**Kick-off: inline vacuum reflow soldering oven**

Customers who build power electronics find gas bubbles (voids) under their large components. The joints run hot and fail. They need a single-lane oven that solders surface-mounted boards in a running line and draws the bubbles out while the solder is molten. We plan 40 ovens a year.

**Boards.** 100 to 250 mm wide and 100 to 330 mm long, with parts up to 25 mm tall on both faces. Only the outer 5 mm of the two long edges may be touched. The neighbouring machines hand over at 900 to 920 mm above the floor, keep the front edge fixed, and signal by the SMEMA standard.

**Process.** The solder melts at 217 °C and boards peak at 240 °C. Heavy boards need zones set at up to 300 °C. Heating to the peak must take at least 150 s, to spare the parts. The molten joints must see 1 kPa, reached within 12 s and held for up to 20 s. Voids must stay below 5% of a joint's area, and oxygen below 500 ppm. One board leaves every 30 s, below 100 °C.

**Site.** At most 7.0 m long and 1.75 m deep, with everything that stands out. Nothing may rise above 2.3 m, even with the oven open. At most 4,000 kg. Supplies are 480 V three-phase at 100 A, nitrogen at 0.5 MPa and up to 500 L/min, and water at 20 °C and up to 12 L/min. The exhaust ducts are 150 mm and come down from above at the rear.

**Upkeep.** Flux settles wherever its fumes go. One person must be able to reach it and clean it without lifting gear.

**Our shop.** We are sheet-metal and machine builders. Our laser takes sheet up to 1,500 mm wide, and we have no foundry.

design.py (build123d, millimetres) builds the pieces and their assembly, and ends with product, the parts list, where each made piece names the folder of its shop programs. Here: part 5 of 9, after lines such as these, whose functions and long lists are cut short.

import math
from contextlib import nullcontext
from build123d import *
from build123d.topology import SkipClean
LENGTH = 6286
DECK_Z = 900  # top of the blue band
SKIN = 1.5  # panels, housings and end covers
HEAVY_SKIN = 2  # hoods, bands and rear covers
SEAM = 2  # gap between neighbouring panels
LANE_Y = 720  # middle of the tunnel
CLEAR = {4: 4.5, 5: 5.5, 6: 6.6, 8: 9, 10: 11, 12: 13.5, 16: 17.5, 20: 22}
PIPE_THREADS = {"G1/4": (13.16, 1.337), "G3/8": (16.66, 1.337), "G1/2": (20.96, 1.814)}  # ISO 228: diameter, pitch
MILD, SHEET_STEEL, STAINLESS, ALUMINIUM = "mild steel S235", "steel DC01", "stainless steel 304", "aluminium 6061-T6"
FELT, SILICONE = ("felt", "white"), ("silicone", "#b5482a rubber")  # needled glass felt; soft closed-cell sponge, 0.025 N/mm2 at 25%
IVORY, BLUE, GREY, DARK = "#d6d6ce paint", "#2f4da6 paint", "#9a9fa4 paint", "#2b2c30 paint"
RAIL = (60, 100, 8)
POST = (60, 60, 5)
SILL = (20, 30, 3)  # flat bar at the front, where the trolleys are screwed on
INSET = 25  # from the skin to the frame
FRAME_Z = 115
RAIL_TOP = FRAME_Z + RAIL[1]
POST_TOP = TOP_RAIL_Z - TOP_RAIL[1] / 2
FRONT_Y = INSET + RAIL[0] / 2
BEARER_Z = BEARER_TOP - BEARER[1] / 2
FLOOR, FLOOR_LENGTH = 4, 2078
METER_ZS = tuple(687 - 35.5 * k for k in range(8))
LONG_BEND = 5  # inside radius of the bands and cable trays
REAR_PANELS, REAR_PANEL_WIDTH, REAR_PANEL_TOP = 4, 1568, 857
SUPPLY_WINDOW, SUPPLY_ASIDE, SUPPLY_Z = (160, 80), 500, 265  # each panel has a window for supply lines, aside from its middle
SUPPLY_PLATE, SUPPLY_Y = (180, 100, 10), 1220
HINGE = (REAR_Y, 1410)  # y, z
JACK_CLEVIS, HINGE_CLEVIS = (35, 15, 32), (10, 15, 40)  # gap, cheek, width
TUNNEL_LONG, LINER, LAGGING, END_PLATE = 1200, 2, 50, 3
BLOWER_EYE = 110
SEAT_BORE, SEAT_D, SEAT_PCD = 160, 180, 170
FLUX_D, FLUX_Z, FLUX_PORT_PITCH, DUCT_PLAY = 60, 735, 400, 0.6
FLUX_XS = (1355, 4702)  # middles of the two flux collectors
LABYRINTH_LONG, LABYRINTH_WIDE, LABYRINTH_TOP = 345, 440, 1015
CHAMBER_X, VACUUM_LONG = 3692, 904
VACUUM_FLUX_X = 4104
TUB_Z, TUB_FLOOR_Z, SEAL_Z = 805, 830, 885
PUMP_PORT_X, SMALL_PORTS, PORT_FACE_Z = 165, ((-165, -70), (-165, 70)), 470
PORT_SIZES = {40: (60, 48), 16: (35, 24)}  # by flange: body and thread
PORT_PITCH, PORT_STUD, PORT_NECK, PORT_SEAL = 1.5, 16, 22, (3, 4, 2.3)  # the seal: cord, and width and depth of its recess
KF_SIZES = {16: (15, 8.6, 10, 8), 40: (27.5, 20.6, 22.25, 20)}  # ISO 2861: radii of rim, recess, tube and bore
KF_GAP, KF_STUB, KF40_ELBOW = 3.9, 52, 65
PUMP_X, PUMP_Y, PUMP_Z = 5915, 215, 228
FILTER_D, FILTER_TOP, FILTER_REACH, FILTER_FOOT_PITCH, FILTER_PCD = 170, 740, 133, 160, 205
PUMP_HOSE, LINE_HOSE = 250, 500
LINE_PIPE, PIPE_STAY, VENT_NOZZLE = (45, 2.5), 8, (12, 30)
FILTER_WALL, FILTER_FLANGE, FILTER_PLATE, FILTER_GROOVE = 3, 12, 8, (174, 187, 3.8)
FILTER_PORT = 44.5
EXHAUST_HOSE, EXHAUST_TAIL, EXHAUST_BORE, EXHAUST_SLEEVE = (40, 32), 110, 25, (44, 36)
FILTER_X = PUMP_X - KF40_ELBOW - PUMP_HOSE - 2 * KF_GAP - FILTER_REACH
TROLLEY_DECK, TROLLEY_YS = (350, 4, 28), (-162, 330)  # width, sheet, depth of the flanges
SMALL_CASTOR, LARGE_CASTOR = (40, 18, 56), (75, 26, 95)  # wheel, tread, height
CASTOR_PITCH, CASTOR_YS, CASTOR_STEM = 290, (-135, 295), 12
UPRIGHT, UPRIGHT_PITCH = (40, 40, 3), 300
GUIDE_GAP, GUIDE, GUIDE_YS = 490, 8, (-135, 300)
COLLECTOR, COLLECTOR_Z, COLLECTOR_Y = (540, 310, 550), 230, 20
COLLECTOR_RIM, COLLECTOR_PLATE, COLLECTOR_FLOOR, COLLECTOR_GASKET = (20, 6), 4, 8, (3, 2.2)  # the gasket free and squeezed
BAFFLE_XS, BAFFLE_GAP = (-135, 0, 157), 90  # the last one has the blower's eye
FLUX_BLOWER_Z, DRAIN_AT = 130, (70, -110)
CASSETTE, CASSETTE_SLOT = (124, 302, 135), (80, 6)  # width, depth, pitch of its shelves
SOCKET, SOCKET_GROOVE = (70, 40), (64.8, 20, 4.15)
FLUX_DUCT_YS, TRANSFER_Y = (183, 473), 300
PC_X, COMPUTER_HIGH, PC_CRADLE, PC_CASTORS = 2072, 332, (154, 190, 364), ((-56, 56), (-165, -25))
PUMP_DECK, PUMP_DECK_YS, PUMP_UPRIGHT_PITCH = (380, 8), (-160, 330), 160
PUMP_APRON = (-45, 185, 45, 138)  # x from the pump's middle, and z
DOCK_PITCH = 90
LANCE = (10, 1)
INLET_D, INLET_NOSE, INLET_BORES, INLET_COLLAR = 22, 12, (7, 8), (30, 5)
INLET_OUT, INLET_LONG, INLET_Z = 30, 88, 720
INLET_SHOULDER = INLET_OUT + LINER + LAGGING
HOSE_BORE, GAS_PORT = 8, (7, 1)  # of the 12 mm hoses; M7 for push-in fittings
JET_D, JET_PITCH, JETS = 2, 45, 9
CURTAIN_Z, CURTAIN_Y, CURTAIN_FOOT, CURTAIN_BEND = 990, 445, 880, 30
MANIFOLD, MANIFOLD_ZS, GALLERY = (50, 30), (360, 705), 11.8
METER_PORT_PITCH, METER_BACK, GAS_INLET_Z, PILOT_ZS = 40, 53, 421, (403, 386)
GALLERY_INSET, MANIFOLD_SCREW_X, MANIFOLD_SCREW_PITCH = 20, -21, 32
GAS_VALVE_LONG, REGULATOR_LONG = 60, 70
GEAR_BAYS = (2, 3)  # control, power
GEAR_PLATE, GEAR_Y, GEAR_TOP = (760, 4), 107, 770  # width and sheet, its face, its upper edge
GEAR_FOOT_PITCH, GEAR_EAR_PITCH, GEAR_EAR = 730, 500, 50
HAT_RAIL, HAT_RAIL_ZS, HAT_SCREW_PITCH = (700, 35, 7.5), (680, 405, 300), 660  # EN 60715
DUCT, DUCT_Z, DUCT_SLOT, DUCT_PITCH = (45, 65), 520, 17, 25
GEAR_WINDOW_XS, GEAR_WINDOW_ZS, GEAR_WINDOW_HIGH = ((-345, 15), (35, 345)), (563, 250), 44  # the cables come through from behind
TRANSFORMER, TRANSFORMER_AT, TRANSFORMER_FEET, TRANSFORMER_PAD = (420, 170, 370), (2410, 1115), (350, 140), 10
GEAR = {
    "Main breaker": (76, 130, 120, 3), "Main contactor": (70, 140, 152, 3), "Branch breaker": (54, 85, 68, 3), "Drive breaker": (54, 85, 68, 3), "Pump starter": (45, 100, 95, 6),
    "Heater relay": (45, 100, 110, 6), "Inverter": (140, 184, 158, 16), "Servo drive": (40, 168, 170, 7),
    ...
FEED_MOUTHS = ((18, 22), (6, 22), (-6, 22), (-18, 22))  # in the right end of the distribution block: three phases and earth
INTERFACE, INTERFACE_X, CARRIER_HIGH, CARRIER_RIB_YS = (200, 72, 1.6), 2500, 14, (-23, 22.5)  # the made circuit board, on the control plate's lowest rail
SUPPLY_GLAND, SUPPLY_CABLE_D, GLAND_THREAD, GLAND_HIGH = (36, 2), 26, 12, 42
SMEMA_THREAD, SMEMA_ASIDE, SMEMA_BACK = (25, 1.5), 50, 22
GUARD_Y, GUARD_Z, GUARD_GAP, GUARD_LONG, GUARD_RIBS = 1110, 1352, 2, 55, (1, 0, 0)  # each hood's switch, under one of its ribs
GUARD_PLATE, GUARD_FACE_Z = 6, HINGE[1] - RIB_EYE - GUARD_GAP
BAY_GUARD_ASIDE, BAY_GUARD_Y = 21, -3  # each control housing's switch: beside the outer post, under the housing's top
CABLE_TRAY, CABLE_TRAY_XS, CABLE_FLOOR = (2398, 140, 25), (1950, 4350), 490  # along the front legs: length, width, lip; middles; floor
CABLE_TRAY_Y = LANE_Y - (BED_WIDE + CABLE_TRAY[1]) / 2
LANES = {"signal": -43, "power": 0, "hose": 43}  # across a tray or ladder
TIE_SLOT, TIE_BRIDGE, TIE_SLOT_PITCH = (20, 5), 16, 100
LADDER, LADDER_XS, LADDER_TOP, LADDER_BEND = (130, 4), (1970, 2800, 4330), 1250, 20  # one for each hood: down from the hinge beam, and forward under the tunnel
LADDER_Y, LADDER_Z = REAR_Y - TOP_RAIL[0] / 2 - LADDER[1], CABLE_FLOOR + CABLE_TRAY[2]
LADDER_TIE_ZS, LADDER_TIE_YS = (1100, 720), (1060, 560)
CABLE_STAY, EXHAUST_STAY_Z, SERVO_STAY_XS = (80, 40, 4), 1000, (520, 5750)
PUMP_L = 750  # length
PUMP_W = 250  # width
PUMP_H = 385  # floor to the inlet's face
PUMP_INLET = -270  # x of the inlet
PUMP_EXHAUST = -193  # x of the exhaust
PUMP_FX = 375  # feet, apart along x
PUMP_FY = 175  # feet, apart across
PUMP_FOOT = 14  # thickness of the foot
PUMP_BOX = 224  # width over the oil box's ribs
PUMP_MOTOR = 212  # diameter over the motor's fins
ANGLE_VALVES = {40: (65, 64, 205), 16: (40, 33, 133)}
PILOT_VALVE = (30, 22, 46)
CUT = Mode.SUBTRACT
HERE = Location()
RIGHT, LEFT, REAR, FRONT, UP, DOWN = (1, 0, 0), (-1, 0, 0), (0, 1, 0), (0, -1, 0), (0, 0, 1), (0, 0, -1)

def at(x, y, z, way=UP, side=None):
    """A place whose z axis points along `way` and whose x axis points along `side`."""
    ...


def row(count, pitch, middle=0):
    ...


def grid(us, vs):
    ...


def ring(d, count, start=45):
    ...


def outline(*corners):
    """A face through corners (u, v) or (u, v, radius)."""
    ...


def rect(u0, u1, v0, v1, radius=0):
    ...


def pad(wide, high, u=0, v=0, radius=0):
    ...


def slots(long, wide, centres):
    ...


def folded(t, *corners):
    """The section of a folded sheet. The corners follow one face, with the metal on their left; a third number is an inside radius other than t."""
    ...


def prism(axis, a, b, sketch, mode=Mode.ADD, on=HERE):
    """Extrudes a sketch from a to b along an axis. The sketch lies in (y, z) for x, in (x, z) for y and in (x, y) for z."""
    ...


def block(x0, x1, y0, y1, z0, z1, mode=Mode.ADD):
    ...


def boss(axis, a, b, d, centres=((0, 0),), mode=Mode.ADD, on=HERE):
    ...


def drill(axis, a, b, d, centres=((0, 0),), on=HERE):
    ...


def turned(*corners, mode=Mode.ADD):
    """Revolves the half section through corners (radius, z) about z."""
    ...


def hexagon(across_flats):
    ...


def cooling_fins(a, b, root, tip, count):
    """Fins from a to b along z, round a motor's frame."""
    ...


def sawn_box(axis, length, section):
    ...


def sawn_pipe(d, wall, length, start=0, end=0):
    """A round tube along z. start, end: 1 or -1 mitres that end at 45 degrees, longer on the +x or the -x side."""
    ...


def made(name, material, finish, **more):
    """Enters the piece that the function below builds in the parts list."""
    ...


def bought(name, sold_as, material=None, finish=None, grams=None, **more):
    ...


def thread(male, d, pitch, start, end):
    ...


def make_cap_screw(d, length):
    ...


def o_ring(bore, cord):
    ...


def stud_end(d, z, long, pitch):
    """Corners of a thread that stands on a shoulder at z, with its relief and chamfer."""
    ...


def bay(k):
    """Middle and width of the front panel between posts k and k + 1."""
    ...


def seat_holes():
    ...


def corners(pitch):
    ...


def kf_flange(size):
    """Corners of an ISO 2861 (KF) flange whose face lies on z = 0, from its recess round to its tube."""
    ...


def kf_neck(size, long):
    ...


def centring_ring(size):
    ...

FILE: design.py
@bought("KF40 ring", "KF40 centring ring with its FKM O-ring, drawn as clamped", "stainless steel 304", "black rubber", 11.4)
def make_kf40_ring():
    return centring_ring(40)


@bought("KF16 ring", "KF16 centring ring with its FKM O-ring, drawn as clamped", "stainless steel 304", "black rubber", 5.1)
def make_kf16_ring():
    return centring_ring(16)


@bought("Vacuum pump", "rotary vane vacuum pump 65 m3/h with motor 400 V 2200 W, KF40 ports", "aluminium and cast iron", "grey paint", 84000)
def make_vacuum_pump():
    top, end, r, shaft_z = PUMP_H - 30, PUMP_L / 2, PUMP_MOTOR / 2, 20 + PUMP_MOTOR / 2
    with BuildPart() as motor:
        turned((0, 0), (r, 0), (r, 12), (r - 25, 12), (r - 25, 48), (r, 48), (r, 62), (r - 14, 62), (r - 14, end - 90), (r, end - 90), (r, end, 25), (0, end))  # lantern, frame, fan cowl
        cooling_fins(62, end - 90, r - 15, r - 1, 24)
        prism("z", end - 3, end, [pad(110, 6, 0, v) for v in row(9, 12)], CUT)  # grille
    with BuildPart() as pump:
        prism("z", 0, PUMP_FOOT, pad(PUMP_FX + 30, PUMP_W))
        drill("z", 0, PUMP_FOOT, CLEAR[8], corners((PUMP_FX, PUMP_FY)))
        prism("x", 8 - end, 0, rect(*row(2, PUMP_BOX), PUMP_FOOT, top, 10))  # oil box
        prism("x", 40 - end, -30, [pad(16, 12, y, z) for y, z in grid(row(2, PUMP_BOX), row(12, 22, top / 2))], CUT)
        boss("x", -end, 8 - end, 44, [(0, 160)])  # sight glass
        drill("x", -end, 3 - end, 32, [(0, 160)])
        prism("x", -end, 8 - end, [Pos(0, 40) * hexagon(24), pad(180, 90, 0, top - 70, 20)])  # drain plug, and the oil mist filter's cover
        prism("z", top, top + 12, Pos(-90, 60) * hexagon(32))  # filler plug
        boss("y", -5, 5, 45, [(-30, top + 18)])  # lifting eye
        drill("y", -5, 5, 25, [(-30, top + 18)])
        with Locations(at(0, 0, shaft_z, RIGHT)):
            add(motor.part)
        prism("z", shaft_z + r - 45, shaft_z + r + 37, pad(165, 138, 150, 0, 6))  # terminal box
        with Locations(*[at(x, 0, PUMP_H, DOWN) for x in (PUMP_INLET, PUMP_EXHAUST)]):
            add(kf_neck(40, PUMP_H - top))
    return pump.part


def pilot_port(size):
    """The push-in port of an angle valve's pilot valve, which stands on the actuator's +x side."""
    _, body, high = ANGLE_VALVES[size]
    return at(body / 2 + PILOT_VALVE[0], 0, high - 10, RIGHT)


def angle_valve(size, pilot_turn):
    (reach, body, high), (tube, bore) = ANGLE_VALVES[size], KF_SIZES[size][2:]
    low, top, turn = reach - tube - 3, reach + tube + 8, Rot(Z=pilot_turn)
    with BuildPart() as valve:
        with Locations(HERE, at(reach, 0, reach, LEFT)):
            add(kf_neck(size, reach - bore / 2))
        boss("z", low, top, body)
        drill("z", low + 3, top - 3, body - 5)
        drill("z", low, low + 3, 2 * bore)  # seat
        drill("x", 0, reach - 3, 2 * bore, [(0, reach)])
        prism("z", top, top + 8, pad(body, body))  # bonnet
        boss("z", top, high, body - 2)
        prism("z", high - PILOT_VALVE[2], high, rect(0, body / 2 + PILOT_VALVE[0], *row(2, PILOT_VALVE[1])), on=turn)
        drill("z", -10, 0, 6, on=turn * pilot_port(size))
    return valve.part


@bought("Vacuum valve", "vacuum angle valve KF40, spring shut, with pilot valve 24 V 2 W", "stainless steel 304", "stainless", 1100)
def make_vacuum_valve():
    return angle_valve(40, 90)


@bought("Vent valve", "vacuum angle valve KF16, spring shut, with pilot valve 24 V 2 W", "stainless steel 304", "stainless", 330)
def make_vent_valve():
    return angle_valve(16, 0)


@bought("Vacuum gauge", "piezo vacuum gauge KF16, 0.1 to 120 kPa, 24 V 1 W", "stainless steel 304", "stainless", 110)
def make_vacuum_gauge():
    with BuildPart() as gauge:
        add(kf_neck(16, 28))
        prism("z", 28, 79, pad(33, 33, radius=4))
        boss("z", 79, 89, 12)  # M12 socket
    return gauge.part


@made("Vent nozzle", STAINLESS, "stainless")
def make_vent_nozzle():
    tube, stub, bore = KF_SIZES[16][2], LANCE[0] / 2, LANCE[0] / 2 - LANCE[1]
    with BuildPart() as nozzle:
        turned((bore, 2.5), *kf_flange(16), (tube, VENT_NOZZLE[0]), (stub, VENT_NOZZLE[0]), (stub, VENT_NOZZLE[1] - 0.5), (stub - 0.5, VENT_NOZZLE[1]), (bore, VENT_NOZZLE[1]))
    return nozzle.part


def clamp_bolt(size, male):
    x = KF_SIZES[size][0] + 15
    return [thread(male, 6, 1, (x, 9, 0), (x, 17, 0))]

def clamp_jaw(size, side):
    """One jaw of a KF clamp, with the hinge at -x. The jaw on side -1 carries the swing bolt, the other its wing nut."""
    rim, _, tube, _ = KF_SIZES[size]
    bore, root, back, eye = tube + 1.25, rim + 2, rim + 7.5, rim + 15
    groove = [(r, 4.97 + (rim - r) * math.tan(math.radians(15))) for r in (bore, root)]
    with BuildPart() as jaw:
        turned((bore, 8), *groove, *[(r, -z) for r, z in groove[::-1]], (bore, -8), (back, -8, 2), (back, 8, 2))
        prism("z", -8, 8, rect(-eye, eye, side, side * eye), Mode.INTERSECT)
        prism("z", -6, 6, [rect(root + 1, eye + 6, side, side * 9), rect(-back - 2, -root - 1, 0, side * 9)])
        if side < 0:
            boss("y", -1, 19, 6, [(eye, 0)])
        else:
            boss("y", 9, 17, 11, [(eye, 0)])
            prism("x", eye - 1.5, eye + 1.5, rect(12, 23, -13, 13, 3))
            drill("y", 0, 23, 6, [(eye, 0)])
    return jaw.part


@bought("KF40 bolt jaw", "two-jaw KF clamp KF40 with wing nut", "aluminium and steel", "aluminium", 42, threads=clamp_bolt(40, True))
def make_kf40_bolt_jaw():
    return clamp_jaw(40, -1)


@bought("KF40 nut jaw", "two-jaw KF clamp KF40 with wing nut", "aluminium and steel", "aluminium", 42, threads=clamp_bolt(40, False))
def make_kf40_nut_jaw():
    return clamp_jaw(40, 1)


@bought("KF16 bolt jaw", "two-jaw KF clamp KF16 with wing nut", "aluminium and steel", "aluminium", 28, threads=clamp_bolt(16, True))
def make_kf16_bolt_jaw():
    return clamp_jaw(16, -1)


@bought("KF16 nut jaw", "two-jaw KF clamp KF16 with wing nut", "aluminium and steel", "aluminium", 28, threads=clamp_bolt(16, False))
def make_kf16_nut_jaw():
    return clamp_jaw(16, 1)


PORT_LONG, PORT_NAMES = TUB_Z - PORT_FACE_Z, ("Pump port", "Small port", "Small port")


def chamber_port(size):
    """Screws into the tub's floor. Its length of stainless keeps the flange's FKM ring cool."""
    (body, d), (tube, bore) = PORT_SIZES[size], KF_SIZES[size][2:]
    with BuildPart() as port:
        turned((bore, 2.5), *kf_flange(size), (tube, PORT_NECK), (body / 2, PORT_NECK), (body / 2, PORT_LONG), *stud_end(d, PORT_LONG, PORT_STUD, PORT_PITCH), (bore, PORT_LONG + PORT_STUD))
    return port.part


def port_thread(size):
    return [thread(True, PORT_SIZES[size][1], PORT_PITCH, (0, 0, PORT_LONG + 2 * PORT_PITCH), (0, 0, PORT_LONG + PORT_STUD))]


@made("Pump port", STAINLESS, "stainless", threads=port_thread(40))
def make_pump_port():
    return chamber_port(40)


@made("Small port", STAINLESS, "stainless", threads=port_thread(16))
def make_small_port():
    return chamber_port(16)


@bought("Pump port seal", "ORING 48x3", "rubber FFKM")
def make_pump_port_seal():
    return o_ring(PORT_SIZES[40][1], PORT_SEAL[0])


@bought("Small port seal", "ORING 24x3", "rubber FFKM")
def make_small_port_seal():
    return o_ring(PORT_SIZES[16][1], PORT_SEAL[0])


@made("Line flange", STAINLESS, "stainless")
def make_line_flange():
    return kf_neck(40, KF_STUB)


LINE_START = CHAMBER_X + PUMP_PORT_X + ANGLE_VALVES[40][0] + KF_GAP
LINE_Z = PORT_FACE_Z - KF_GAP - ANGLE_VALVES[40][0]
FILTER_Y = PUMP_Y + PUMP_INLET
LINE_END = FILTER_Y + FILTER_REACH + LINE_HOSE + 2 * KF_GAP
FILTER_OUT_Z = PUMP_Z + PUMP_H + KF_GAP + KF40_ELBOW
FILTER_FLOOR = RAIL_TOP + FILTER_PLATE


@made("Long line pipe", STAINLESS, "stainless")
def make_long_line_pipe():
    return sawn_pipe(*LINE_PIPE, FILTER_X - LINE_START - KF_STUB, end=1)


@made("Short line pipe", STAINLESS, "stainless")
def make_short_line_pipe():
    return sawn_pipe(*LINE_PIPE, LANE_Y - LINE_END - KF_STUB, end=1)


@made("Pipe stay", MILD, DARK)
def make_pipe_stay():
    """A fork in which the long pipe lies, free to grow. It takes the 160 N with which the emptied hose pulls."""
    r, axis = LINE_PIPE[0] / 2, LINE_Z - RAIL_TOP
    with BuildPart() as stay:
        prism("x", -PIPE_STAY / 2, PIPE_STAY / 2, outline((-40, 0), (40, 0), (40, axis + r, 5), (-40, axis + r, 5)))
        prism("x", -PIPE_STAY, PIPE_STAY, rect(-r - 0.3, r + 0.3, axis - r, axis + 3 * r, r), CUT)
    return stay.part


def bellows_hose(long):
    neck, wall, waves = 17, 0.3, round(long / 12)
    wave = [(25.5 if k % 2 else 20 + wall, z) for k, z in enumerate(row(2 * waves + 1, (long - 2 * neck) / (2 * waves), long / 2))]
    with BuildPart() as hose:
        turned(*wave, *[(r - wall, z) for r, z in wave[::-1]])
        with Locations(HERE, at(0, 0, long, DOWN)):
            add(kf_neck(40, neck))
    return hose.part


@bought("Pump hose", "flexible corrugated vacuum hose KF40 x 250", "stainless steel 316", "stainless", 220, flexible=True)
def make_pump_hose():
    return bellows_hose(PUMP_HOSE)


@bought("Line hose", "flexible corrugated vacuum hose KF40 x 500", "stainless steel 316", "stainless", 300, flexible=True)
def make_line_hose():
    return bellows_hose(LINE_HOSE)


def kf40_bend(neck):
    """A KF40 flange on z = 0, and a bend from its neck toward +x."""
    add(kf_neck(40, neck))
    wall = Face(Wire.make_circle(KF_SIZES[40][2]), [Wire.make_circle(KF_SIZES[40][3])])
    revolve(Pos(0, 0, neck) * wall, Axis((KF40_ELBOW - neck, 0, neck), REAR), 90)


@bought("Pump elbow", "vacuum elbow KF40, 90 degrees", "stainless steel 304", "stainless", 330)
def make_pump_elbow():
    neck = 15
    with BuildPart() as elbow:
        kf40_bend(neck)
        with Locations(at(KF40_ELBOW, 0, KF40_ELBOW, LEFT)):
            add(kf_neck(40, neck))
    return elbow.part


@bought("Exhaust elbow", "hose end for 32 mm hose: elbow with a KF40 flange, barbed tail and crimp sleeve", "stainless steel 304", "stainless", 380)
def make_exhaust_elbow():
    neck, axis, (sleeve, grip) = 15, [(0, KF40_ELBOW)], EXHAUST_SLEEVE
    with BuildPart() as elbow:
        kf40_bend(neck)
        boss("x", KF40_ELBOW - neck, KF40_ELBOW, 2 * KF_SIZES[40][2], axis)
        boss("x", KF40_ELBOW, EXHAUST_TAIL, EXHAUST_HOSE[1], axis)
        boss("x", EXHAUST_TAIL - grip, EXHAUST_TAIL, sleeve, axis)  # with the hose's end crimped in it
        drill("x", KF40_ELBOW - neck, EXHAUST_TAIL, EXHAUST_BORE, axis)
    return elbow.part


@made("Filter foot", STAINLESS, "stainless")
def make_filter_foot():
    with BuildPart() as foot:
        prism("z", RAIL_TOP - FILTER_FLOOR, 0, rect(-95, 95, -95, FRONT_Y + 25 - FILTER_Y, 10))
        drill("z", RAIL_TOP - FILTER_FLOOR, 0, CLEAR[6], grid(row(2, FILTER_FOOT_PITCH), [FRONT_Y - FILTER_Y]))
    return foot.part


@made("Filter shell", STAINLESS, "stainless")
def make_filter_shell():
    with BuildPart() as shell:
        boss("z", 0, FILTER_TOP - FILTER_FLOOR, FILTER_D)
        drill("z", 0, FILTER_TOP - FILTER_FLOOR, FILTER_D - 2 * FILTER_WALL)
        drill("y", 0, FILTER_D, FILTER_PORT, [(0, LINE_Z - FILTER_FLOOR)])
        drill("x", 0, FILTER_D, FILTER_PORT, [(0, FILTER_OUT_Z - FILTER_FLOOR)])
    return shell.part


@made("Filter flange", STAINLESS, "stainless")
def make_filter_flange():
    bore, rim, top = FILTER_D / 2 - FILTER_WALL, FILTER_PCD / 2 + 10, FILTER_FLANGE
    inner, outer, floor = FILTER_GROOVE[0] / 2, FILTER_GROOVE[1] / 2, top - FILTER_GROOVE[2]
    with BuildPart() as flange:
        turned((bore, 0), (rim, 0), (rim, top), (outer, top), (outer, floor), (inner, floor), (inner, top), (bore, top))
        drill("z", 0, top, 6, ring(FILTER_PCD, 4))
    return flange.part


@bought("Filter seal", "ORING 175x5", "rubber FKM")
def make_filter_seal():
    return o_ring(175, 5)


@made("Filter lid", STAINLESS, "stainless")
def make_filter_lid():
    with BuildPart() as lid:
        boss("z", 0, FILTER_PLATE, FILTER_PCD + 20)
        drill("z", 0, FILTER_PLATE, CLEAR[6], ring(FILTER_PCD, 4))
    return lid.part


@bought("Filter insert", "flux trap insert 163 x 529, three stages of stainless mesh", "stainless steel 304", "steel", 2400)
def make_filter_insert():
    with BuildPart() as insert:
        for z in row(3, 60, (LINE_Z + FILTER_OUT_Z) / 2 - FILTER_FLOOR):
            boss("z", z - 15, z + 15, FILTER_D - 2 * FILTER_WALL - 3)
        drill("z", 0, FILTER_TOP, 16, ring(60, 6) + ring(120, 12))  # the mesh's open area
        boss("z", 0, FILTER_TOP + FILTER_FLANGE - FILTER_FLOOR, 12)
    return insert.part


# ---------------------------------------------------------------- Flux collectors and trolleys

CASTORS = {SMALL_CASTOR: "swivel stem castor 40 x 18, M8 x 12, 50 kg", LARGE_CASTOR: "swivel stem castor 75 x 26, M8 x 12, 80 kg"}
STEM = [thread(True, 8, 1.25, (0, 0, 0), (0, 0, CASTOR_STEM))]


def castor_fork(wheel, tread, high):
    axle, trail = wheel / 2 - high, 0.35 * wheel
    with BuildPart() as fork:
        boss("z", 0, CASTOR_STEM, 8)
        boss("z", wheel + 4 - high, 0, tread + 18)
        for x in row(2, tread + 3):
            prism("x", x - 1, x + 1, outline((-12, -6), (trail - 6, axle - 7, 3), (trail + 9, axle - 7, 3), (trail + 9, axle + 8), (12, -6)))
        boss("x", -tread / 2 - 4, tread / 2 + 4, 6, [(trail, axle)])
    return fork.part


def castor_wheel(wheel, tread, high):
    with BuildPart() as tyre:
        boss("x", -tread / 2, tread / 2, wheel, [(0.35 * wheel, wheel / 2 - high)])
        fillet(tyre.edges().filter_by(GeomType.CIRCLE), 3)
        drill("x", -tread, tread, 6.1, [(0.35 * wheel, wheel / 2 - high)])
    return tyre.part


@bought("Small castor fork", CASTORS[SMALL_CASTOR], "steel", "zinc steel", 85, threads=STEM)
def make_small_castor_fork():
    return castor_fork(*SMALL_CASTOR)


@bought("Small castor wheel", CASTORS[SMALL_CASTOR], "PA6", "black plastic", 22)
def make_small_castor_wheel():
    return castor_wheel(*SMALL_CASTOR)


@bought("Large castor fork", CASTORS[LARGE_CASTOR], "steel", "zinc steel", 240, threads=STEM)
def make_large_castor_fork():
    return castor_fork(*LARGE_CASTOR)


@bought("Large castor wheel", CASTORS[LARGE_CASTOR], "PA6", "black plastic", 100)
def make_large_castor_wheel():
    return castor_wheel(*LARGE_CASTOR)


@made("Trolley guide", MILD, DARK)
def make_trolley_guide():
    y0, y1, rail = *GUIDE_YS, INSET + RAIL[0]
    with BuildPart() as guide:
        prism("x", -GUIDE / 2, GUIDE / 2, outline((y0, 8, 12), (y1, 8), (y1, FRAME_Z - FLOOR), (rail, FRAME_Z - FLOOR), (rail, FRAME_Z), (y0 + 85, FRAME_Z, 10), (y0, 58, 20)))
    return guide.part


@made("Trolley deck", MILD, DARK)
def make_trolley_deck():
    wide, t, deep = TROLLEY_DECK
    with BuildPart() as deck:
        prism("y", *TROLLEY_YS, folded(t, (wide / 2, t - deep), (wide / 2, t), (-wide / 2, t), (-wide / 2, t - deep)))
        drill("z", 0, t, CLEAR[8], grid(row(2, CASTOR_PITCH), CASTOR_YS))
    return deck.part


@made("Trolley runner", MILD, DARK)
def make_trolley_runner():
    """Takes the castors' stems; its wings run between the guides."""
    side, wing, front, rear = (UPRIGHT_PITCH + UPRIGHT[0]) / 2, GUIDE_GAP / 2 - 0.25, CASTOR_YS[0] - 20, CASTOR_YS[1] + 20
    half = [(side, front, 6), (side, 40, 10), (wing, 40, 20), (wing, 280, 20), (side, rear, 20)]
    with BuildPart() as runner:
        prism("z", 0, GUIDE, outline(*half, *[(-x, y, r) for x, y, r in half[::-1]]))
        drill("z", 0, GUIDE, 8, grid(row(2, CASTOR_PITCH), CASTOR_YS))
    return runner.part


@made("Trolley upright", MILD, DARK)
def make_trolley_upright():
    return sawn_box("z", COLLECTOR_Z - COLLECTOR_FLOOR - SMALL_CASTOR[2] - TROLLEY_DECK[1] - GUIDE, UPRIGHT)


@made("Collector floor", STAINLESS, "stainless")
def make_collector_floor():
    with BuildPart() as floor:
        prism("z", -COLLECTOR_FLOOR, 0, pad(COLLECTOR[0] + 10, COLLECTOR[1] + 10, radius=6))
        drill("z", -COLLECTOR_FLOOR, 0, PIPE_THREADS["G3/8"][0], [DRAIN_AT])
    return floor.part


FLUX_BLOWER = at(COLLECTOR[0] / 2, 0, FLUX_BLOWER_Z, RIGHT, DOWN)


@made("Collector wall", STAINLESS, "stainless")
def make_collector_wall():
    x, y = COLLECTOR[0] / 2, COLLECTOR[1] / 2
    with BuildPart() as wall:
        prism("z", 0, COLLECTOR[2], folded(LINER, (-x, y - LINER), (-x, -y), (x, -y), (x, y - LINER)))
        drill("z", -LINER, 0, SEAT_BORE, on=FLUX_BLOWER)
        drill("z", -LINER, 0, CLEAR[5], seat_holes(), FLUX_BLOWER)
    return wall.part


@made("Collector back", STAINLESS, "stainless")
def make_collector_back():
    with BuildPart() as wall:
        prism("y", -LINER, 0, rect(-COLLECTOR[0] / 2, COLLECTOR[0] / 2, 0, COLLECTOR[2]))
        drill("y", -LINER, 0, FLUX_D, grid(row(2, FLUX_PORT_PITCH), [FLUX_Z - COLLECTOR_Z]))
    return wall.part


def partition(high):
    """A wall across the collector. The flux runs to the drain past its clipped corners."""
    half, clip = COLLECTOR[1] / 2 - LINER, 8
    prism("x", -LINER / 2, LINER / 2, outline((clip - half, 0), (half - clip, 0), (half, clip), (half, high), (-half, high), (-half, clip)))


@made("Collector baffle", STAINLESS, "stainless")
def make_collector_baffle():
    with BuildPart() as baffle:
        partition(COLLECTOR[2] - BAFFLE_GAP)
    return baffle.part


@made("Collector eye plate", STAINLESS, "stainless")
def make_collector_eye_plate():
    with BuildPart() as plate:
        partition(COLLECTOR[2])
        drill("x", -LINER, LINER, BLOWER_EYE, [(0, FLUX_BLOWER_Z)])
    return plate.part


@made("Collector cassette", STAINLESS, "stainless")
def make_collector_cassette():
    """Stands in the second pass and lifts out for washing. The flux settles on its three slotted shelves."""
    x, y, rise = CASSETTE[0] / 2, CASSETTE[1] / 2, CASSETTE[2]
    with BuildPart() as cassette:
        prism("y", -y, y, folded(SKIN, (-x, 0), (x, 0), (x, rise), (SKIN - x, rise), (SKIN - x, 2 * rise), (x, 2 * rise), (x, 3 * rise), (-x, 3 * rise)))
        prism("z", rise / 2, 4 * rise, slots(*CASSETTE_SLOT, grid([0], row(15, 3 * CASSETTE_SLOT[1]))), CUT)
    return cassette.part


def collector_screws():
    return corners((COLLECTOR[0] - 200, COLLECTOR[1] + COLLECTOR_RIM[0]))


def collector_top(thick, screw, windows=True):
    """Rim, gasket or lid. The bars between the windows lie on the two partitions that reach the top."""
    x, y, bar = COLLECTOR[0] / 2 - LINER, COLLECTOR[1] / 2 - LINER, 16
    edges = [-x, *row(2, bar, BAFFLE_XS[0]), *row(2, bar, BAFFLE_XS[2]), x]
    with BuildPart() as plate:
        prism("z", 0, thick, pad(*(size + 2 * COLLECTOR_RIM[0] for size in COLLECTOR[:2]), radius=6))
        if windows:
            prism("z", 0, thick, [rect(a, b, -y, y, 2) for a, b in zip(edges[::2], edges[1::2])], CUT)
        drill("z", 0, thick, screw, collector_screws())
    return plate.part


@made("Collector rim", STAINLESS, "stainless")
def make_collector_rim():
    return collector_top(COLLECTOR_RIM[1], 6)


@made("Collector gasket", *SILICONE)
def make_collector_gasket():
    return collector_top(COLLECTOR_GASKET[0], CLEAR[6])


@made("Collector lid", STAINLESS, "stainless")
def make_collector_lid():
    return collector_top(COLLECTOR_PLATE, CLEAR[6], windows=False)


@made("Collector socket", STAINLESS, "stainless")
def make_collector_socket():
    r, (d, long), (groove, z, wide) = FLUX_D / 2 + 0.3, SOCKET, SOCKET_GROOVE
    with BuildPart() as socket:
        turned((r, 0), (d / 2, 0), (d / 2, long), (r + 3, long), (r, long - 8))
        drill("z", z, z + wide, groove)
    return socket.part


@bought("Socket seal", "ORING 59x3", "rubber FKM")
def make_socket_seal():
    return o_ring(59, 3)


DRAIN_VALVE, DRAIN_STEM = "stainless mini ball valve G3/8, male to female, with lever", -24


@bought("Drain valve body", DRAIN_VALVE, "stainless steel 316", "stainless", 75, threads=[thread(True, *PIPE_THREADS["G3/8"], (0, 0, 0), (0, 0, -9))])
def make_drain_valve_body():
    with BuildPart() as body:
        boss("z", -9, 0, PIPE_THREADS["G3/8"][0])
        prism("z", -44, -9, hexagon(22))
        drill("z", -44, 0, 8)
        drill("y", -11, 8, 14.1, [(0, DRAIN_STEM)])
    return body.part


@bought("Drain valve lever", DRAIN_VALVE, "stainless steel 316", "red paint", 20)
def make_drain_valve_lever():
    with BuildPart() as lever:
        boss("y", -15, 7.9, 14, [(0, DRAIN_STEM)])
        prism("y", -20, -15, rect(-8, 26, *row(2, 16, DRAIN_STEM), 7))
        drill("x", -8, 8, 8, [(0, DRAIN_STEM)])
    return lever.part


@made("Flux duct", STAINLESS, "stainless")
def make_flux_duct():
    return sawn_pipe(FLUX_D, 2, FLUX_DUCT_YS[1] - FLUX_DUCT_YS[0])


@made("Transfer duct root", STAINLESS, "stainless")
def make_transfer_duct_root():
    return sawn_pipe(FLUX_D, 2, FLUX_DUCT_YS[1] - TRANSFER_Y, end=1)


@made("Transfer duct", STAINLESS, "stainless")
def make_transfer_duct():
    return sawn_pipe(FLUX_D, 2, FLUX_XS[1] - FLUX_PORT_PITCH / 2 - VACUUM_FLUX_X, start=1, end=-1)


@made("Transfer duct nose", STAINLESS, "stainless")
def make_transfer_duct_nose():
    return sawn_pipe(FLUX_D, 2, TRANSFER_Y - FLUX_DUCT_YS[0], end=1)


@made("Dock plate", MILD, DARK)
def make_dock_plate():
    with BuildPart() as plate:
        prism("y", 0, INSET - SILL[0], pad(PC_CRADLE[0], 36, radius=3))
        drill("y", 0, INSET - SILL[0], CLEAR[6], grid(row(2, DOCK_PITCH), [0]))
    return plate.part


@made("Computer cradle", MILD, "#55585c paint")
def make_computer_cradle():
    half, deep, high = PC_CRADLE[0] / 2, PC_CRADLE[1], PC_CRADLE[2]
    with BuildPart() as cradle:
        prism("y", -deep, 0, folded(4, (-half, high), (-half, 0), (half - 4, 0)))  # the right side is folded with the front
        prism("z", 0, 4, outline((half - 9, -deep), (half - 4, -deep), (half - 4, 5 - deep)), CUT)
        drill("z", 0, 4, CLEAR[8], grid(*PC_CASTORS))
    return cradle.part


@made("Castor pad", MILD, "#55585c paint")
def make_castor_pad():
    """Lies on the cradle's floor, round the computer's feet."""
    x, (front, rear) = PC_CASTORS[0][1] + 11, PC_CASTORS[1]
    half = [(x, front - 12, 4), (x, front + 10, 4), (30, front + 10, 6), (30, rear - 12, 6), (x, rear - 12, 4), (x, rear + 12, 4)]
    with BuildPart() as plate:
        prism("z", 0, GUIDE, outline(*half, *[(-u, v, r) for u, v, r in half[::-1]]))
        drill("z", 0, GUIDE, 8, grid(*PC_CASTORS))
    return plate.part


@made("Cradle front", MILD, "#55585c paint")
def make_cradle_front():
    half, deep, high = PC_CRADLE[0] / 2, PC_CRADLE[1], PC_CRADLE[2]
    with BuildPart() as plate:
        prism("z", 0, high, folded(4, (-half, -4), (half, -4), (half, deep)))
        block(-half, half, -4, 8, 120, high, CUT)
        prism("y", -4, 0, rect(-42, 42, 42, 140, 4), CUT)
    return plate.part


@bought("Computer", "fanless industrial computer 140 x 176 x 320, 24 V 90 W", "aluminium and steel", "#cfc8ba paint", 6500)
def make_computer():
    with BuildPart() as case:
        prism("z", 12, COMPUTER_HIGH, pad(140, 176, radius=4))
        boss("z", 0, 12, 18, corners((110, 90)))
    return case.part


@made("Pump deck", MILD, DARK)
def make_pump_deck():
    with BuildPart() as deck:
        prism("z", 0, PUMP_DECK[1], rect(-PUMP_DECK[0] / 2, PUMP_DECK[0] / 2, *PUMP_DECK_YS, 4))
        drill("z", 0, PUMP_DECK[1], 8, grid(row(2, UPRIGHT_PITCH), CASTOR_YS))
    return deck.part


@made("Pump apron", MILD, "#b4b8be paint")
def make_pump_apron():
    with BuildPart() as apron:
        prism("y", -3, 0, rect(*PUMP_APRON, 4))
    return apron.part


@made("Pump upright", MILD, DARK)
def make_pump_upright():
    return sawn_box("z", PUMP_Z - LARGE_CASTOR[2] - 2 * PUMP_DECK[1], UPRIGHT)


@made("Pump shelf", MILD, DARK)
def make_pump_shelf():
    half, t = PUMP_W / 2 + 35, PUMP_DECK[1]
    with BuildPart() as shelf:
        prism("y", -50 - PUMP_Y, PUMP_FX / 2 + 20, folded(t, (-half, 45), (-half, -t, 10), (half, -t, 10), (half, 45)))
        drill("z", -t, 0, 8, corners((PUMP_FY, PUMP_FX)))
    return shelf.part


# ---------------------------------------------------------------- Nitrogen and water

SUPPLY_XS = dict(zip(("gas", "power", "water", "signal"), row(REAR_PANELS, REAR_PANEL_WIDTH + SEAM, LENGTH / 2 + SUPPLY_ASIDE)))
WATER_COUPLER_XS, COUPLER_IN = (-35, 35), 24


def supply_plate(threads):
    """Stands on the rear base rail, behind a rear panel's window. threads: {diameter: places}."""
    wide, high, thick = SUPPLY_PLATE
    with BuildPart() as plate:
        prism("y", -thick, 0, pad(wide, high, radius=3))
        for d, xs in threads.items():
            drill("y", -thick, 0, d, grid(xs, [0]))
    return plate.part


@made("Gas plate", MILD, DARK)
def make_gas_plate():
    return supply_plate({PIPE_THREADS["G1/2"][0]: [0], SMEMA_THREAD[0]: [SMEMA_ASIDE]})


@made("Water plate", MILD, DARK)
def make_water_plate():
    return supply_plate({PIPE_THREADS["G1/2"][0]: WATER_COUPLER_XS})


@bought("Supply coupler", "bulkhead quick coupling plug G1/2, for 12 mm hose, 16 bar", "stainless steel 304", "steel", 90, threads=[thread(True, *PIPE_THREADS["G1/2"], (0, 0, 0), (0, 0, -12))])
def make_supply_coupler():
    r = PIPE_THREADS["G1/2"][0] / 2
    with BuildPart() as plug:
        turned((0, -COUPLER_IN), (8, -COUPLER_IN), (8, -12), (r, -12), (r, 0), (8, 0), (8, 20), (6.5, 21), (6.5, 24), (8, 25), (8, 28), (6.5, 30), (6.5, 38), (0, 38))
        prism("z", 0, 9, hexagon(27))
        drill("z", -COUPLER_IN, 38, HOSE_BORE)
    return plug.part


GAS_NIPPLE = thread(True, *PIPE_THREADS["G3/8"], (0, 0, 0), (-9, 0, 0))


@bought("Gas valve", "solenoid valve 2/2 G3/8, shut at rest, 24 V 8 W, with outlet nipple", "brass", "brass", 480, threads=[GAS_NIPPLE, thread(False, *PIPE_THREADS["G3/8"], (GAS_VALVE_LONG, 0, 0), (GAS_VALVE_LONG - 11, 0, 0))])
def make_gas_valve():
    middle = GAS_VALVE_LONG / 2
    with BuildPart() as valve:
        boss("x", -9, 0, GAS_NIPPLE["d"])
        prism("x", 0, GAS_VALVE_LONG, hexagon(24))
        prism("z", -12, 22, pad(38, 38, middle, 0, 5))
        prism("z", 22, 62, pad(30, 36, middle, 0, 4))  # coil
        drill("x", -9, GAS_VALVE_LONG, 10)
        drill("x", GAS_VALVE_LONG - 11, GAS_VALVE_LONG, GAS_NIPPLE["d"])
    return valve.part


@bought("Gas regulator", "filter regulator G3/8 with gauge and outlet nipple, 1700 L/min, set to 4 bar", "aluminium", "light grey paint", 420, threads=[GAS_NIPPLE])
def make_gas_regulator():
    middle = REGULATOR_LONG / 2
    with BuildPart() as unit:
        boss("x", -9, 0, GAS_NIPPLE["d"])
        prism("x", 0, REGULATOR_LONG, hexagon(22))
        prism("z", -20, 20, pad(50, 50, middle, 0, 6))
        boss("z", 20, 70, 36, [(middle, 0)])  # knob
        boss("z", -100, -20, 42, [(middle, 0)])  # bowl
        boss("y", -45, -25, 38, [(middle, 0)])  # gauge
        drill("x", -9, REGULATOR_LONG, HOSE_BORE)
    return unit.part


@made("Gas manifold", ALUMINIUM, "anodised aluminium")
def make_gas_manifold():
    """One gallery feeds the eight flow meters and both pilot valves; z = 0 is the inlet."""
    (wide, deep), (low, top), own = MANIFOLD, MANIFOLD_ZS, Pos(0, 0, -GAS_INLET_Z)
    with BuildPart() as bar:
        prism("z", low, top, rect(GALLERY_INSET - wide, GALLERY_INSET, -deep / 2, deep / 2), on=own)
        drill("z", low, top - 10, GALLERY, on=own)
        drill("z", low, low + 12, PIPE_THREADS["G1/4"][0], on=own)
        drill("y", -deep, 0, GAS_PORT[0], grid([0], METER_ZS + PILOT_ZS), own)
        drill("x", 0, GALLERY_INSET, 10)
        drill("x", GALLERY_INSET - 10, GALLERY_INSET, PIPE_THREADS["G3/8"][0])
        drill("y", -deep, deep, CLEAR[6], grid([MANIFOLD_SCREW_X], row(2, MANIFOLD_SCREW_PITCH, BEARER_Z)), own)
    return bar.part


@bought("Gallery plug", "screw plug DIN 908 G1/4 with bonded seal", "brass", "nickel", 14, threads=[thread(True, *PIPE_THREADS["G1/4"], (0, 0, 0), (0, 0, -10))])
def make_gallery_plug():
    with BuildPart() as plug:
        boss("z", -10, 0, PIPE_THREADS["G1/4"][0])
        boss("z", 0, 3, 18)
        prism("z", -4, 3, hexagon(6), CUT)
    return plug.part


@made("Gas inlet", STAINLESS, "stainless")
def make_gas_inlet():
    """Passes through the tunnel's front wall, with its collar on the casing and its shoulder on the tray, and blows into the blowers' suction."""
    (collar, thick), r = INLET_COLLAR, LANCE[0] / 2
    with BuildPart() as inlet:
        outside = [(0, 0), (r, 0), (r, INLET_OUT - thick), (collar / 2, INLET_OUT - thick), (collar / 2, INLET_OUT)]
        turned(*outside, (INLET_D / 2, INLET_OUT), (INLET_D / 2, INLET_SHOULDER), (INLET_NOSE / 2, INLET_SHOULDER), (INLET_NOSE / 2, INLET_LONG), (0, INLET_LONG))
        drill("z", 0, INLET_LONG, INLET_BORES[0])
        drill("z", INLET_LONG / 2, INLET_LONG, INLET_BORES[1])
    return inlet.part


@made("Curtain lance", STAINLESS, "stainless")
def make_curtain_lance():
    """Blows a curtain of nitrogen down between a labyrinth's baffles. Its far end is welded shut on the lid's side."""
    y, foot = CURTAIN_Y - LANE_Y, CURTAIN_FOOT - CURTAIN_Z
    with BuildPart() as lance:
        with BuildLine(Plane.YZ) as path:
            FilletPolyline((y, foot), (y, 0), (LABYRINTH_WIDE / 2, 0), radius=CURTAIN_BEND)
        with BuildSketch(Plane((0, y, foot))):
            Circle(LANCE[0] / 2)
            Circle(LANCE[0] / 2 - LANCE[1], mode=CUT)
        sweep(path=path.line)
        drill("z", -LANCE[0], 0, JET_D, grid([0], row(JETS, JET_PITCH)))
    return lance.part


# ---------------------------------------------------------------- Electrical bay


def gear_plate_xs(pitch):
    return [x for k in GEAR_BAYS for x in row(2, pitch, bay(k)[0])]


@made("Switchgear plate", MILD, "zinc steel")
def make_switchgear_plate():
    (wide, t), own = GEAR_PLATE, Pos(0, -GEAR_Y, -RAIL_TOP)
    edges = [-wide] + [x for ear in row(2, GEAR_EAR_PITCH) for x in row(2, GEAR_EAR, ear)] + [wide]
    with BuildPart() as plate:
        prism("x", -wide / 2, wide / 2, folded(t, (FRONT_Y - 20, RAIL_TOP), (GEAR_Y + t, RAIL_TOP), (GEAR_Y + t, POST_TOP), (FRONT_Y - 20, POST_TOP)), on=own)
        prism("y", 0, GEAR_Y + t, [rect(a, b, GEAR_TOP, DECK_Z, 5) for a, b in zip(edges[::2], edges[1::2])], CUT, own)  # the heaters are drawn out here
        prism("y", GEAR_Y, GEAR_Y + t, [rect(*xs, *row(2, GEAR_WINDOW_HIGH, z), 12) for xs, z in grid(GEAR_WINDOW_XS, GEAR_WINDOW_ZS)], CUT, own)
        drill("z", RAIL_TOP, RAIL_TOP + t, CLEAR[6], grid(row(2, GEAR_FOOT_PITCH), [FRONT_Y]), own)
        drill("z", POST_TOP - t, POST_TOP, CLEAR[6], grid(row(2, GEAR_EAR_PITCH), [FRONT_Y]), own)
        drill("y", GEAR_Y, GEAR_Y + t, 4, grid(row(2, HAT_SCREW_PITCH), HAT_RAIL_ZS), own)
    return plate.part


def tie_slots(places):
    """A pair of slots for a cable tie in each lane, at each place along a tray or ladder."""
    return slots(*TIE_SLOT, grid(places, [v for lane in LANES.values() for v in row(2, TIE_BRIDGE, lane)]))


@made("Cable tray", SHEET_STEEL, DARK)
def make_cable_tray():
    (long, wide, lip), t = CABLE_TRAY, HEAVY_SKIN
    with BuildPart() as channel:
        prism("x", -long / 2, long / 2, folded(t, (-wide / 2, lip), (-wide / 2, -t, LONG_BEND), (wide / 2, -t, LONG_BEND), (wide / 2, lip)))
        prism("z", -t, 0, tie_slots(row(round(long / TIE_SLOT_PITCH), TIE_SLOT_PITCH)), CUT)
    return channel.part


@made("Cable ladder", MILD, DARK)
def make_cable_ladder():
    (wide, t), own = LADDER, Pos(0, -LADDER_Y, -LADDER_Z)
    with BuildPart() as strip:
        prism("x", -wide / 2, wide / 2, folded(t, (LADDER_Y, LADDER_TOP), (LADDER_Y, LADDER_Z, LADDER_BEND), (CABLE_TRAY_Y + CABLE_TRAY[1] / 2, LADDER_Z)), on=own)
        prism("y", LADDER_Y, LADDER_Y + t, [Rot(Z=90) * slot for slot in tie_slots(LADDER_TIE_ZS)], CUT, own)
        prism("z", LADDER_Z - t, LADDER_Z, [Rot(Z=90) * slot for slot in tie_slots(LADDER_TIE_YS)], CUT, own)
    return strip.part


@made("Cable stay", MILD, DARK)
def make_cable_stay():
    long, high, t = CABLE_STAY
    with BuildPart() as stay:
        prism("y", 0, t, pad(long, high, -long / 2, 0, 3))
        prism("y", 0, t, [Rot(Z=90) * slot for slot in slots(*TIE_SLOT, grid([0], row(2, 2 * TIE_BRIDGE, long / 2)))], CUT)
    return stay.part


@bought("Top hat rail", "top-hat rail EN 60715, 35 x 7.5 x 700", "steel", "zinc steel", 240)
def make_top_hat_rail():
    long, wide, high = HAT_RAIL
    with BuildPart() as rail:
        prism("x", -long / 2, long / 2, folded(1, (-wide / 2, high - 1), (-13.5, high - 1, 0.8), (-13.5, 0, 0.8), (13.5, 0, 0.8), (13.5, high - 1, 0.8), (wide / 2, high - 1)))
        drill("z", 0, 1, CLEAR[4], grid(row(2, HAT_SCREW_PITCH), [0]))
    return rail.part


@bought("Wire duct", "self-adhesive wide-slot wiring duct 45 x 65 x 700, with cover", "PVC", "grey plastic", 290)
def make_wire_duct():
    half, (wide, deep) = HAT_RAIL[0] / 2, DUCT
    with BuildPart() as duct:
        prism("x", -half, half, rect(-wide / 2, wide / 2, 0, deep))
        prism("x", -half, half, rect(1.5 - wide / 2, wide / 2 - 1.5, 1.5, deep - 1.5), CUT)
        prism("y", -wide, wide, [rect(*row(2, DUCT_SLOT, x), 8, deep - 4) for x in row(27, DUCT_PITCH)], CUT)
    return duct.part


def rail_unit(name, handle=False, keypad=False, heat_sink=False):
    """A case that clips on a top-hat rail whose face is z = 0, with screw terminals along its upper and lower edges."""
    wide, high, deep, poles = GEAR[name]
    edge, shoulder, pitch = HAT_RAIL[1] / 2, 0.7 * deep, wide / poles
    half = [(edge + 0.1, 0), (edge + 0.1, -1), (edge - 0.6, -1), (edge + 1, -4), (high / 2, -4), (high / 2, shoulder), (0.3 * high, shoulder), (0.3 * high, deep)]
    mouth = min(0.6 * pitch, 7)
    with BuildPart() as case:
        prism("x", -wide / 2, wide / 2, outline(*half, *[(-y, z) for y, z in half[::-1]]))
        drill("z", shoulder - 3, shoulder, mouth, grid(row(poles, pitch), row(2, 0.8 * high)))
        for y in row(2, high):
            prism("y", y - 8, y + 8, [pad(mouth, mouth, x, shoulder - 12) for x in row(poles, pitch)], CUT)
        if handle:
            prism("z", deep, deep + 10, pad(0.6 * wide, 8, 0, 6))
        if keypad:
            prism("z", deep - 1, deep, pad(0.6 * wide, 0.16 * high, 0, 0.16 * high, 2), CUT)
            prism("z", deep, deep + 1.5, [pad(0.14 * wide, 0.07 * high, x, y, 1.5) for x, y in grid(row(3, 0.2 * wide), row(2, 0.11 * high, -0.07 * high))])
        if heat_sink:
            prism("y", -high / 2, high / 2, [pad(4, shoulder / 2, x, 0.35 * shoulder) for x in row(wide // 7 - 1, 7)], CUT)
    return case.part


@bought("Main breaker", "lockable moulded-case main breaker 3-pole 100 A 480 V, on a rail adapter", "PA6-GF30 V0", "dark grey plastic", 900)
def make_main_breaker():
    return rail_unit("Main breaker", handle=True)


@bought("Main contactor", "contactor 3-pole 95 A 480 V, coil 24 V DC", "PA6-GF30 V0", "light grey plastic", 1000)
def make_main_contactor():
    return rail_unit("Main contactor")


@bought("Branch breaker", "circuit breaker 3-pole D20 480 V", "PA6-GF30 V0", "light grey plastic", 330)
def make_branch_breaker():
    return rail_unit("Branch breaker", handle=True)


@bought("Drive breaker", "circuit breaker 3-pole C16 400 V", "PA6-GF30 V0", "light grey plastic", 330)
def make_drive_breaker():
    return rail_unit("Drive breaker", handle=True)


@bought("Pump starter", "motor starter with overload trip, 2.2 kW 400 V, coil 24 V DC", "PA6-GF30 V0", "dark grey plastic", 620)
def make_pump_starter():
    return rail_unit("Pump starter", handle=True)


@bought("Heater relay", "three-phase solid state relay with heat sink, 20 A 600 V, control 24 V DC", "PA6-GF30 V0", "dark grey plastic", 500)
def make_heater_relay():
    return rail_unit("Heater relay", heat_sink=True)


@bought("Inverter", "frequency inverter 2.2 kW 400 V 5.5 A, on a rail adapter", "PA6-GF30 V0", "dark grey plastic", 2100)
def make_inverter():
    return rail_unit("Inverter", keypad=True, heat_sink=True)


@bought("Servo drive", "servo drive 0.4 kW 230 V 2.8 A, on a rail adapter", "PA6-GF30 V0", "dark grey plastic", 1000)
def make_servo_drive():
    return rail_unit("Servo drive", heat_sink=True)


@bought("Controller", "programmable controller with Ethernet and two bus ports, 14 inputs, 10 relay outputs, 24 V", "PA6-GF30 V0", "light grey plastic", 520)
def make_controller():
    return rail_unit("Controller")


@bought("Signal module", "controller module, 32 transistor outputs, 24 V", "PA6-GF30 V0", "light grey plastic", 310)
def make_signal_module():
    return rail_unit("Signal module")


@bought("Probe module", "controller module, 8 thermocouple inputs, 24 V", "PA6-GF30 V0", "light grey plastic", 220)
def make_probe_module():
    return rail_unit("Probe module")


@bought("Safety relay", "safety relay for a stop circuit and a guard circuit, two channels each, 24 V", "PA6-GF30 V0", "light grey plastic", 190)
def make_safety_relay():
    return rail_unit("Safety relay")


@bought("Overheat limiter", "safety temperature limiter for type K probes, 24 V", "PA6-GF30 V0", "light grey plastic", 250)
def make_overheat_limiter():
    return rail_unit("Overheat limiter", keypad=True)


@bought("Power supply", "three-phase rail power supply with four fused outputs, 24 V 40 A 960 W", "PA6-GF30 V0", "light grey plastic", 1500)
def make_power_supply():
    return rail_unit("Power supply")


@bought("Backup battery", "rail battery module with charger, 24 V 3.2 Ah", "PA6-GF30 V0", "light grey plastic", 1700)
def make_backup_battery():
    return rail_unit("Backup battery")


@bought("Power terminals", "four-pole distribution terminal block, 35 mm2 in, five times 10 mm2 out, 125 A", "PA6-GF30 V0", "light grey plastic", 450)
def make_power_terminals():
    half = GEAR["Power terminals"][0] / 2
    with BuildPart() as case:
        add(rail_unit("Power terminals"))
        prism("x", half - 8, half, [pad(7, 7, *mouth) for mouth in FEED_MOUTHS], CUT)
    return case.part


@bought("Signal terminals", "block of 85 rail terminals with jumper bars, 2.5 mm2 24 A", "PA6-GF30 V0", "light grey plastic", 680)
def make_signal_terminals():
    return rail_unit("Signal terminals")

@bought("Transformer", "three-phase transformer 10 kVA, 480 V to 400/230 V", "steel and copper", "#4a4038 paint", 85000)
def make_transformer():
    wide, deep, high = TRANSFORMER
    with BuildPart() as unit:
        prism("z", 0, 5, pad(wide - 30, deep))
        prism("y", -45, 45, rect(20 - wide / 2, wide / 2 - 20, 5, high - 20))  # core
        prism("y", -45, 45, [pad(50, high - 185, x, high / 2 - 8) for x in row(2, wide / 3)], CUT)
        prism("z", 90, high - 105, [pad(wide / 3 - 4, deep - 20, x, 0, 30) for x in row(3, wide / 3)])  # coils
        prism("z", high - 20, high, pad(180, 40))  # terminals
        drill("z", 0, 5, CLEAR[8], corners(TRANSFORMER_FEET))
    return unit.part


@made("Interface board", "FR4", "green plastic")
def make_interface_board():
    """Reverses the three hood actuators, and isolates the two SMEMA handshakes."""
    with BuildPart() as board:
        prism("z", 0, INTERFACE[2], pad(*INTERFACE[:2], radius=2))
    return board.part


@bought("Board carrier", "snap-in card holder for top-hat rail, for boards of 200 x 72", "PA6 V0", "green plastic", 95)
def make_board_carrier():
    (long, wide, t), edge, seat = INTERFACE, HAT_RAIL[1] / 2, CARRIER_HIGH
    rim, top = wide / 2 + 0.1, seat + t + 3
    outside = [(edge + 0.1, 0), (edge + 0.1, -1), (edge - 0.6, -1), (edge + 1, -4), (edge + 5, -4), (rim + 1.5, 4), (rim + 1.5, top)]
    inside = [(rim - 2, 7), (rim - 2, seat), (rim, seat), (rim, seat + t), (rim - 0.7, seat + t), (rim + 0.3, top)]
    with BuildPart() as carrier:
        prism("x", -long / 2 - 2, long / 2 + 2, outline(*outside, *[(-y, z) for y, z in outside[::-1]]))
        prism("x", -long / 2 - 0.1, long / 2 + 0.1, outline(*inside, *[(-y, z) for y, z in inside[::-1]]), CUT)
        prism("z", 7, seat, [pad(long + 2, 1.2, 0, y) for y in CARRIER_RIB_YS])
    return carrier.part


@made("Power plate", MILD, DARK)
def make_power_plate():
    return supply_plate({SUPPLY_GLAND[0]: [0]})


@made("Signal plate", MILD, DARK)
def make_signal_plate():
    return supply_plate({SMEMA_THREAD[0]: [0]})


@bought("Supply gland", "brass cable gland DIN 89280 M36 x 2, for cables of 24 to 26.5", "brass", "nickel", 170, threads=[thread(True, *SUPPLY_GLAND, (0, 0, 0), (0, 0, -GLAND_THREAD))])
def make_supply_gland():
    with BuildPart() as gland:
        turned((0, -GLAND_THREAD), (SUPPLY_GLAND[0] / 2, -GLAND_THREAD), (SUPPLY_GLAND[0] / 2, GLAND_HIGH, 5), (0, GLAND_HIGH))
        prism("z", 0, 7, hexagon(41))
        prism("z", 20, 32, hexagon(41))
        drill("z", -GLAND_THREAD, GLAND_HIGH, SUPPLY_CABLE_D)
    return gland.part


@bought("Handshake socket", "circular panel socket for SMEMA, 14 pins, M25 x 1.5", "PA6-GF30 V0", "black plastic", 22, threads=[thread(True, *SMEMA_THREAD, (0, 0, 0), (0, 0, -10))])
def make_handshake_socket():
    r = SMEMA_THREAD[0] / 2
    with BuildPart() as socket:
        turned((0, -SMEMA_BACK), (10, -SMEMA_BACK), (10, -10), (r, -10), (r, 0), (12, 0), (12, 18), (10, 18), (10, 6), (0, 6))
        prism("z", 0, 4, hexagon(32))
        boss("z", 6, 14, 1.6, grid(row(4, 4), row(2, 3.6)) + grid(row(3, 4), row(2, 10.8)))  # IPC-SMEMA-9851
    return socket.part


@bought("Main earth screw", "ISO4762 M8x16", finish="brass")
def make_main_earth_screw():
    return make_cap_screw(8, 16)


@bought("Hood earth screw", "ISO4762 M6x12", finish="brass")
def make_hood_earth_screw():
    return make_cap_screw(6, 12)


@made("Guard bracket", MILD, DARK)
def make_guard_bracket():
    with BuildPart() as bracket:
        prism("z", 0, GUARD_PLATE, rect(-15, 15, -15, HINGE[0] - HINGE_CLEVIS[2] / 2 - GUARD_Y, 3))
        drill("z", 0, GUARD_PLATE, 12)  # M12 x 1
    return bracket.part


@made("Interlock bracket", MILD, DARK)
def make_interlock_bracket():
    """Welded to a post's side at x = 0; it reaches forward past the return of a control housing."""
    (near, far), tip, (front, rear) = row(2, 30, BAY_GUARD_ASIDE), BAY_GUARD_Y - 15, row(2, POST[1] - 2 * POST[2], FRONT_Y)
    with BuildPart() as bracket:
        prism("z", *row(2, GUARD_PLATE), outline((0, front), (near, front, 3), (near, tip, 8), (far, tip, 8), (far, front, 8), (near, rear, 3), (0, rear)))
        drill("z", *row(2, GUARD_PLATE), 12, [(BAY_GUARD_ASIDE, BAY_GUARD_Y)])  # M12 x 1
    return bracket.part
